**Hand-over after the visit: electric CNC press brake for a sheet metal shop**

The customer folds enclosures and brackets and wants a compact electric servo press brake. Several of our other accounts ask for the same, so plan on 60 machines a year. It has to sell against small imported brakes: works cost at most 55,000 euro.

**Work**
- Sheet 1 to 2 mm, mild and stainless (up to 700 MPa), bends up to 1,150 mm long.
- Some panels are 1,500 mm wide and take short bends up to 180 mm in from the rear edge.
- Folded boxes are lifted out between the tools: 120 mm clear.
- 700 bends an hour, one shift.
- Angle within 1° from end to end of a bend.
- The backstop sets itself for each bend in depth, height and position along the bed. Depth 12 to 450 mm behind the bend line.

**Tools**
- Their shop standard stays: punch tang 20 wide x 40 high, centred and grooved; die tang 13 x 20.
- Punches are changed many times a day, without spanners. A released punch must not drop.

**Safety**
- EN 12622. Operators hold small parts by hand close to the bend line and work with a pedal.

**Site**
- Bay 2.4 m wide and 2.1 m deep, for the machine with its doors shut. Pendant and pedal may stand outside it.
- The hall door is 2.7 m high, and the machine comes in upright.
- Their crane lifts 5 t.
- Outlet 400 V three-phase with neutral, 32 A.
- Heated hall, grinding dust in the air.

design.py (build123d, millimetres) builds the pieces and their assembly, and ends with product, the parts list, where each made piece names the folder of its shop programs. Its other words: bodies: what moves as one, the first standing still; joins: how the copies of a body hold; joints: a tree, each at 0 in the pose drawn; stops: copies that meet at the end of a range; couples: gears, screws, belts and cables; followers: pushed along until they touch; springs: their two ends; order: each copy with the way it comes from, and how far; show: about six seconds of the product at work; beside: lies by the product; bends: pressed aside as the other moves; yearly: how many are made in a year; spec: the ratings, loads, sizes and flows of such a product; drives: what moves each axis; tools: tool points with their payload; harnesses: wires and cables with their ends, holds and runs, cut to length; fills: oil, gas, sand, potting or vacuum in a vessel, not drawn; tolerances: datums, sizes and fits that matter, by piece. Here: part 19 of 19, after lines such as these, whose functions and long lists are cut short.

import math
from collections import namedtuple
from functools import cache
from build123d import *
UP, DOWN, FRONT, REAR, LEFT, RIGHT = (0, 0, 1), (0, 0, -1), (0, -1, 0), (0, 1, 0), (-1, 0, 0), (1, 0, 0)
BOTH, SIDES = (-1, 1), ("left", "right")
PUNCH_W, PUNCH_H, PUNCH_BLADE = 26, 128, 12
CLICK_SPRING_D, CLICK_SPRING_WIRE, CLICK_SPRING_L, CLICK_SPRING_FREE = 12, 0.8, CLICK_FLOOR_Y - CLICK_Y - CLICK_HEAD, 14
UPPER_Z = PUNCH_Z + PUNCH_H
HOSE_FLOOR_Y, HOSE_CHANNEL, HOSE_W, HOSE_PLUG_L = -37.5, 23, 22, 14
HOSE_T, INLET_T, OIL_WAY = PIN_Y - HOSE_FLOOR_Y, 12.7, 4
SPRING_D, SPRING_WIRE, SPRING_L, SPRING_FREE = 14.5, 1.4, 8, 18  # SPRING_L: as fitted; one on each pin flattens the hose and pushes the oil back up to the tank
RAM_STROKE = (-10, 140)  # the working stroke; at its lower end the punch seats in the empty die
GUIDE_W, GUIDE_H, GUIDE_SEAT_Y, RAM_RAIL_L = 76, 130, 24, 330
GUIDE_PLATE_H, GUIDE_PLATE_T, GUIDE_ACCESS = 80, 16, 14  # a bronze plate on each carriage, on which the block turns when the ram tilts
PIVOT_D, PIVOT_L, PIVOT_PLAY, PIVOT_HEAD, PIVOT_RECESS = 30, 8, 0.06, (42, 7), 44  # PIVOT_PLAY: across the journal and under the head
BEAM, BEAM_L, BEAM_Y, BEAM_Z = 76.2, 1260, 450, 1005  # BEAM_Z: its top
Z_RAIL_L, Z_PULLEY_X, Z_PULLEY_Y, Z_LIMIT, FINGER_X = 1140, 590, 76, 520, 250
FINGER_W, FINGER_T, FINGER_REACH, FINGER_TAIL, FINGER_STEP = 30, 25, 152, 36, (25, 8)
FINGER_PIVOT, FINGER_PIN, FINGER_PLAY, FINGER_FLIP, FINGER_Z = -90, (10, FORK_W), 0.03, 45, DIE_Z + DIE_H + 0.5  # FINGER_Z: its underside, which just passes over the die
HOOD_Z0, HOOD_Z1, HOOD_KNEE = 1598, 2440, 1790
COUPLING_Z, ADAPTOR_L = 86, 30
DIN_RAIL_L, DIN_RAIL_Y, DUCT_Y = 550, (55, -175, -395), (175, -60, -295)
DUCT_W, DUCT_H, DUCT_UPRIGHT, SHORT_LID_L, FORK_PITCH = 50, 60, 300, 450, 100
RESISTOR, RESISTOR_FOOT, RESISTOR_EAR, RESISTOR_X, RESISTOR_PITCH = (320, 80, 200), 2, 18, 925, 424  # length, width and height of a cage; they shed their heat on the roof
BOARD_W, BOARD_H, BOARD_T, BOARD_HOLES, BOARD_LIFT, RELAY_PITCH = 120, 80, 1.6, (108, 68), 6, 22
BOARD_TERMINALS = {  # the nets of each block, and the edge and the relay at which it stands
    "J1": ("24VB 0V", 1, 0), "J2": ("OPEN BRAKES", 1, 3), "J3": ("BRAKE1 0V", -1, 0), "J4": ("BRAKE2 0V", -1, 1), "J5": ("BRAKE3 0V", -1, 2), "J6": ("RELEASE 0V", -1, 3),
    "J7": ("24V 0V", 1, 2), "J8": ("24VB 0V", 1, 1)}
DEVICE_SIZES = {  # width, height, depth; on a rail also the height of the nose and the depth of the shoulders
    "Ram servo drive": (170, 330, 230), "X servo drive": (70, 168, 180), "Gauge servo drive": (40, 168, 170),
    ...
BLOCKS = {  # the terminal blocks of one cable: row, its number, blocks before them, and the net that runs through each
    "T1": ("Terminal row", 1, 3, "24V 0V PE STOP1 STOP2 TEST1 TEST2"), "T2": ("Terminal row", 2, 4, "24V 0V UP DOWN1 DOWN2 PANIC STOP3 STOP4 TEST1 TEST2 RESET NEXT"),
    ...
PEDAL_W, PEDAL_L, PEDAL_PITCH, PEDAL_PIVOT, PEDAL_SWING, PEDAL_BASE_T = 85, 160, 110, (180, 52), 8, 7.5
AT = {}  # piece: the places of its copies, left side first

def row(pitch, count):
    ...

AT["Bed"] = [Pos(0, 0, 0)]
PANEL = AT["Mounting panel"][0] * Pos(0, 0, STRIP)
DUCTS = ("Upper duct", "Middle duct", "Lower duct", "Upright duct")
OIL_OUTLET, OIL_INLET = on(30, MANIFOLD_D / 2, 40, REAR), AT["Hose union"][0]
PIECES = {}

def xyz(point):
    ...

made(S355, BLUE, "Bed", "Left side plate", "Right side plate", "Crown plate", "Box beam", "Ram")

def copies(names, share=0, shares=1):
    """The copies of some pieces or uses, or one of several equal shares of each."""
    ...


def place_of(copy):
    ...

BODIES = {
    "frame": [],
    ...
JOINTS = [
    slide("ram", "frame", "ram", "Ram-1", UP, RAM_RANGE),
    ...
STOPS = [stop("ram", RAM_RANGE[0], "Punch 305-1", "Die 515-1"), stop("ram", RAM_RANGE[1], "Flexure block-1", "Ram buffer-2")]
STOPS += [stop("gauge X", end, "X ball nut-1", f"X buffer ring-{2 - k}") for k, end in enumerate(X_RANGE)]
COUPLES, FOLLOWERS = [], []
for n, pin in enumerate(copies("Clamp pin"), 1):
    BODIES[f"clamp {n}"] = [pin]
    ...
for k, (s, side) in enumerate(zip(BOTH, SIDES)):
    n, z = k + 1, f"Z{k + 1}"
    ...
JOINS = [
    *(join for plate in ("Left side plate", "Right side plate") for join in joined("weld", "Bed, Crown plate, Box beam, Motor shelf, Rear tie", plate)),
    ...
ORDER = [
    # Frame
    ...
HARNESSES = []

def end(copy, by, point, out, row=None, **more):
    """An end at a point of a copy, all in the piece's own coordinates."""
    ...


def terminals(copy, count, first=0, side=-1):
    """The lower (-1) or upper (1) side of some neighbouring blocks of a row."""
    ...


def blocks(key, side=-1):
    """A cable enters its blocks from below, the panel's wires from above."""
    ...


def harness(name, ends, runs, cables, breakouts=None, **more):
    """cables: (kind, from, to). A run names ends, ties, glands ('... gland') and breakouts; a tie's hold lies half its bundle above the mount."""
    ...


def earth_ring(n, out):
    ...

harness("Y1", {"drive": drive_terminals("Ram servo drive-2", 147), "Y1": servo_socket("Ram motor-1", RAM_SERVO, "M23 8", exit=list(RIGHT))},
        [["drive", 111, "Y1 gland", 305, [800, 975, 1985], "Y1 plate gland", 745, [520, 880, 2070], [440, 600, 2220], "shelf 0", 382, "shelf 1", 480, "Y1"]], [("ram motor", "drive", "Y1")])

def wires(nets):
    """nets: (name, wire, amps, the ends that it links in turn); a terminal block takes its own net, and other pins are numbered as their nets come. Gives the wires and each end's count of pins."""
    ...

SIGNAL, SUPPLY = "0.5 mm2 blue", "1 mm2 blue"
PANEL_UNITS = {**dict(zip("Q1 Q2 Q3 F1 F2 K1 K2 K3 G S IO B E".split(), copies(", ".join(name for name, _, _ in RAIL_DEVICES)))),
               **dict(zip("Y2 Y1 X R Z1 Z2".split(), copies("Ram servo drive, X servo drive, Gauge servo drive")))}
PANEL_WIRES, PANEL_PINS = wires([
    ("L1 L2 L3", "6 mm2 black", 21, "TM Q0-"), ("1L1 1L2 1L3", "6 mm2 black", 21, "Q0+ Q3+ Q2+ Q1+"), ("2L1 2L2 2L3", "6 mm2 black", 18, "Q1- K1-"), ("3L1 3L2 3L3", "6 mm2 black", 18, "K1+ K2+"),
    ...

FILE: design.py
def panel_harness():
    """Each row of terminals leads straight into the duct beside it; the upright duct links the three ducts."""
    point = lambda x, y: xyz((PANEL * Pos(x, y, 30)).position)
    ends = {key: end("Main switch-1", "ferrule", (32, y, -40), RIGHT, UP, pitch=10, after="Main switch screw-1") for key, y in (("Q0+", 15), ("Q0-", -15))}
    forks, runs, nodes = {y: {DUCT_UPRIGHT: []} for y in DUCT_Y}, [], {}
    for key in sorted(set(PANEL_PINS) - set(ends)):
        if key in BOARD_TERMINALS:
            _, side, relay = BOARD_TERMINALS[key]
            (x, y, _), edge = (PANEL.inverse() * AT["Relay board"][0] * Pos(row(RELAY_PITCH, 4)[relay], 0, 0)).position, side * BOARD_H / 2
            ends[key] = {"board": "Relay board-1", "ref": key, "out": xyz(PANEL.y_axis.direction * side)}
        elif key in BLOCKS:
            ends[key], edge = blocks(key, 1), 0
            x, y, _ = (PANEL.inverse() * Pos(*ends[key]["at"])).position
        else:
            copy, side = PANEL_UNITS[key[:-1]], 1 if key[-1] == "+" else -1
            (x, y, z), (w, h, *_) = (PANEL.inverse() * place_of(copy)).position, DEVICE_SIZES[copy.rsplit("-", 1)[0]]
            edge = side * (h / 2 - 18 * ("drive" in copy))
            ends[key] = end(copy, "ferrule", (0, edge, 30 - z), (0, side, 0), RIGHT, pitch=min(round(w / (PANEL_PINS[key] + 1), 1), 6))
        duct = min(DUCT_Y, key=lambda line: abs(line - y - edge))
        fork = FORK_PITCH * max(math.ceil((x + 15) / FORK_PITCH), -1)
        forks[duct].setdefault(fork, []).append((key, x, abs(duct - y - edge)))
    for line, duct in enumerate(DUCT_Y, 1):
        stations = sorted(forks[duct])
        for fork, onward in zip(stations, stations[1:] + [None]):
            nodes[f"{line}/{fork}"] = (point(fork, duct), REAR)
            runs += [{"via": [key, round(rise + fork - x - 5), point(x, duct), f"{line}/{fork}"], "dressed": True} for key, x, rise in forks[duct][fork]]
            if onward is not None:
                runs.append({"via": [f"{line}/{fork}", onward - fork + 1, f"{line}/{onward}"], "dressed": True, "in": f"{DUCTS[line - 1]}-1"})
    runs += [{"via": [f"{k}/{DUCT_UPRIGHT}", DUCT_Y[k - 1] - DUCT_Y[k] + 10, f"{k + 1}/{DUCT_UPRIGHT}"], "dressed": True, "in": "Upright duct-1"} for k in (1, 2)]
    runs += [{"via": [key, 108, xyz((PANEL * Pos(DUCT_UPRIGHT, DUCT_Y[0] + y, 70)).position), f"1/{DUCT_UPRIGHT}"], "dressed": True} for key, y in (("Q0+", 25), ("Q0-", -20))]
    harness("Panel", ends, runs, [], {**nodes, **{key: (at, UP) for key, (at, _) in nodes.items() if key.endswith(f"/{DUCT_UPRIGHT}")}}, wires=PANEL_WIRES, after="Mains terminals-1")


panel_harness()
for n in (1, 2):
    harness(f"Resistor {n}", {"drive": end(f"Ram servo drive-{n}", "ferrule", (60, 147, 168), REAR, UP, pitch=8), f"R{n}": end(f"Braking resistor-{n}", "lead", (RESISTOR_EAR - RESISTOR[0] / 2, 0, 78), LEFT)},
            [["drive", (200, 130)[n - 1], f"resistor {n} gland", 93, f"R{n}"]], [("resistor", "drive", f"R{n}")])
harness("Fan", {"T": blocks("T6"), "fan": end("Filter fan-1", "lead", (88.3, 30, -45), RIGHT, REAR, pitch=4)}, [["T", 275, "fan"]], [],
        wires=wires([("24V 0V", SIGNAL, 0.5, "T fan")])[0], after="Main switch screw-1")
harness("Earth", {"T": terminals("Mains terminals-1", 1, 7), "stud": earth_ring(1, REAR)}, [["T", 95, "stud"]], [],
        wires=wires([("PE", "6 mm2 green-yellow", 0, "T stud")])[0], after="Main switch screw-1")
harness("Cabinet bond", {"T": terminals("Mains terminals-1", 1), "stud": earth_ring(4, LEFT)}, [["T", 275, "stud"]], [], wires=wires([("PE", "6 mm2 green-yellow", 0, "T stud")])[0], after="Main switch screw-1")
harness("Frame bond", {"T": terminals("Mains terminals-1", 1, 1), "stud": earth_ring(5, RIGHT)}, [["T", 245, "earth gland", 135, "stud"]], [],
        wires=wires([("PE", "6 mm2 green-yellow", 0, "T stud")])[0], after="Main switch screw-1")
harness("Door bond", {"wall": earth_ring(2, FRONT), "door": earth_ring(3, FRONT)}, [["wall", 305, "door"]], [], wires=wires([("PE", "4 mm2 flex green-yellow", 0, "wall door")])[0])

PRESS_FORCE, RAM_RATED, RAM_PEAK = 400000, 165000, 500000  # two motors of 62 and 186 N m, belts 1 : 4, lead 16, efficiency 0.86 with belt and bearings
product = {
    "name": "Electric servo CNC press brake, 400 kN x 1300 mm",
    "yearly": 60,
    "pieces": PIECES,
    "bodies": BODIES,
    "joins": JOINS,
    "joints": JOINTS,
    "stops": STOPS,
    "couples": COUPLES,
    "followers": FOLLOWERS,
    "springs": [{"copy": copy, "from": [f"{body} {n}", xyz(place_of(copy).position)], "to": ["ram", xyz((place_of(copy) * Pos(0, 0, length)).position)]}
                for name, body, length in (("Pin spring", "clamp", SPRING_L), ("Button spring", "click", CLICK_SPRING_L)) for n, copy in enumerate(copies(name), 1)],
    "bends": [["Clamp hose-1", piece] for piece in copies("Holder cover, Hose nipple")],  # the springs push the pins back, which flattens the empty hose against the cover, up to its nipple
    "drives": [
        {"joint": "ram", "by": ["Ram motor-1", "Ram motor shaft-1"], "rated": RAM_RATED, "peak": RAM_PEAK, "speed": 250, "brake": True},  # both motors drive the ram in step, and the forces are their sum; the control holds the approach to 100 mm/s
        {"joint": "gauge X", "by": ["X motor-1", "X motor shaft-1"], "rated": 1300, "peak": 3900, "speed": 500, "brake": False},
        {"joint": "gauge R", "by": ["R motor-1", "R motor shaft-1"], "rated": 1400, "peak": 4200, "speed": 200, "brake": True},
        *({"joint": f"gauge Z{n}", "by": [f"Z motor-{n}", f"Z motor shaft-{n}"], "rated": 150, "peak": 450, "speed": 1000, "brake": False} for n in (1, 2)),
        {"joint": "pump", "by": ["Pump motor-1", "Pump motor shaft-1"], "rated": 1.27, "peak": 2.8, "speed": 8100, "brake": False},
    ],
    "tools": [{"on": "Upper holder-1", "at": [0, 0, UPPER_Z], "payload_kg": 60}, *({"on": f"Finger-{k + 1}", "at": [s * FINGER_X, BEAM_Y + FINGER_PIVOT - FINGER_REACH + FINGER_STEP[0] / 2, FINGER_Z + FINGER_STEP[1]], "payload_kg": 10} for k, s in enumerate(BOTH))],
    "beside": ["Pedal hood-1"],
    "harnesses": HARNESSES,
    "order": ORDER,
    "show": [
        {"move": {"ram": RAM_STROKE[1]}, "seconds": 1},
        {"move": {"gauge X": -160, "gauge R": -4, "gauge Z1": -200, "gauge Z2": -200}, "seconds": 1},
        {"move": {"right pedal": PEDAL_SWING}, "seconds": 0.3},
        {"move": {"ram": 6}, "seconds": 1.5},
        {"move": {"ram": -8, "gauge X": -130}, "seconds": 1},
        {"move": {"ram": RAM_STROKE[1], "right pedal": 0}, "seconds": 0.9},
        {"move": {"gauge X": 200, "gauge R": 60, "gauge Z1": 100, "gauge Z2": 100, "console": -25}, "seconds": 1},
    ],
    "tolerances": {"Guide plate": {"datums": [[0, GUIDE_W / 3, GUIDE_PLATE_T], [0, PIVOT_D / 2, GUIDE_PLATE_T - PIVOT_L / 2]],  # the floor of its recess sets the pivot's end play
                                   "features": [{"at": [0, (PIVOT_D + PIVOT_RECESS) / 4, GUIDE_PLATE_T - PIVOT_L], "place": PIVOT_PLAY / 2}]}},
    "fills": [{"in": "Oil tank-1", "of": "mineral oil", "litres": 3}],
    "spec": {
        "size": [None, None, HOOD_Z1],
        "grams": 4500000,
        "volts": 400, "watts": 15000,
        "flows": [{"of": "oil", "bar": 50, "in": xyz((OIL_INLET * Pos(0, 0, ADAPTOR_L - 2)).position), "out": xyz((OIL_INLET * Pos(0, 0, -INLET_T - HOSE_PLUG_L - 20)).position), "bore": 4}],  # into the clamp hose
        "mates": [["Upper holder-1", "Wila punch clamp"], ["Motor plate-1", "PCD 200"], ["Z motor plate-1", "planetary square 60 mount"],
                  ["Punch 515-1", "Wila punch", xyz((AT["Punch 515"][0] * Pos(0, 0, PUNCH_H)).position), list(UP)], ["Die 515-1", "die tang 13", xyz(AT["Die 515"][0].position), list(DOWN)],
                  *([mount, flange, xyz(place_of(motor).position), xyz(-place_of(motor).z_axis.direction)]
                    for mount, motor, flange in (("X motor bar-1", "X motor-1", "servo 80 input"), ("R motor bracket-1", "R motor-1", "servo 60 input")))],
        "work": [{"drive": "ram", "by": "motor", "out": "ram", "travel": RAM_STROKE[1] - RAM_STROKE[0], "newtons": PRESS_FORCE, "rated": RAM_PEAK},
                 {"drive": "gauge X", "by": "motor", "out": "gauge X", "travel": 500, "newtons": 500, "rated": 1300},
                 {"drive": "gauge R", "by": "motor", "out": "gauge R", "travel": 100, "newtons": 200, "rated": 1400}],
        "loads": [{"on": "Lower holder-1", "newtons": PRESS_FORCE, "way": list(DOWN)}, {"on": "Upper holder-1", "newtons": PRESS_FORCE, "way": list(UP)}],
    },
}
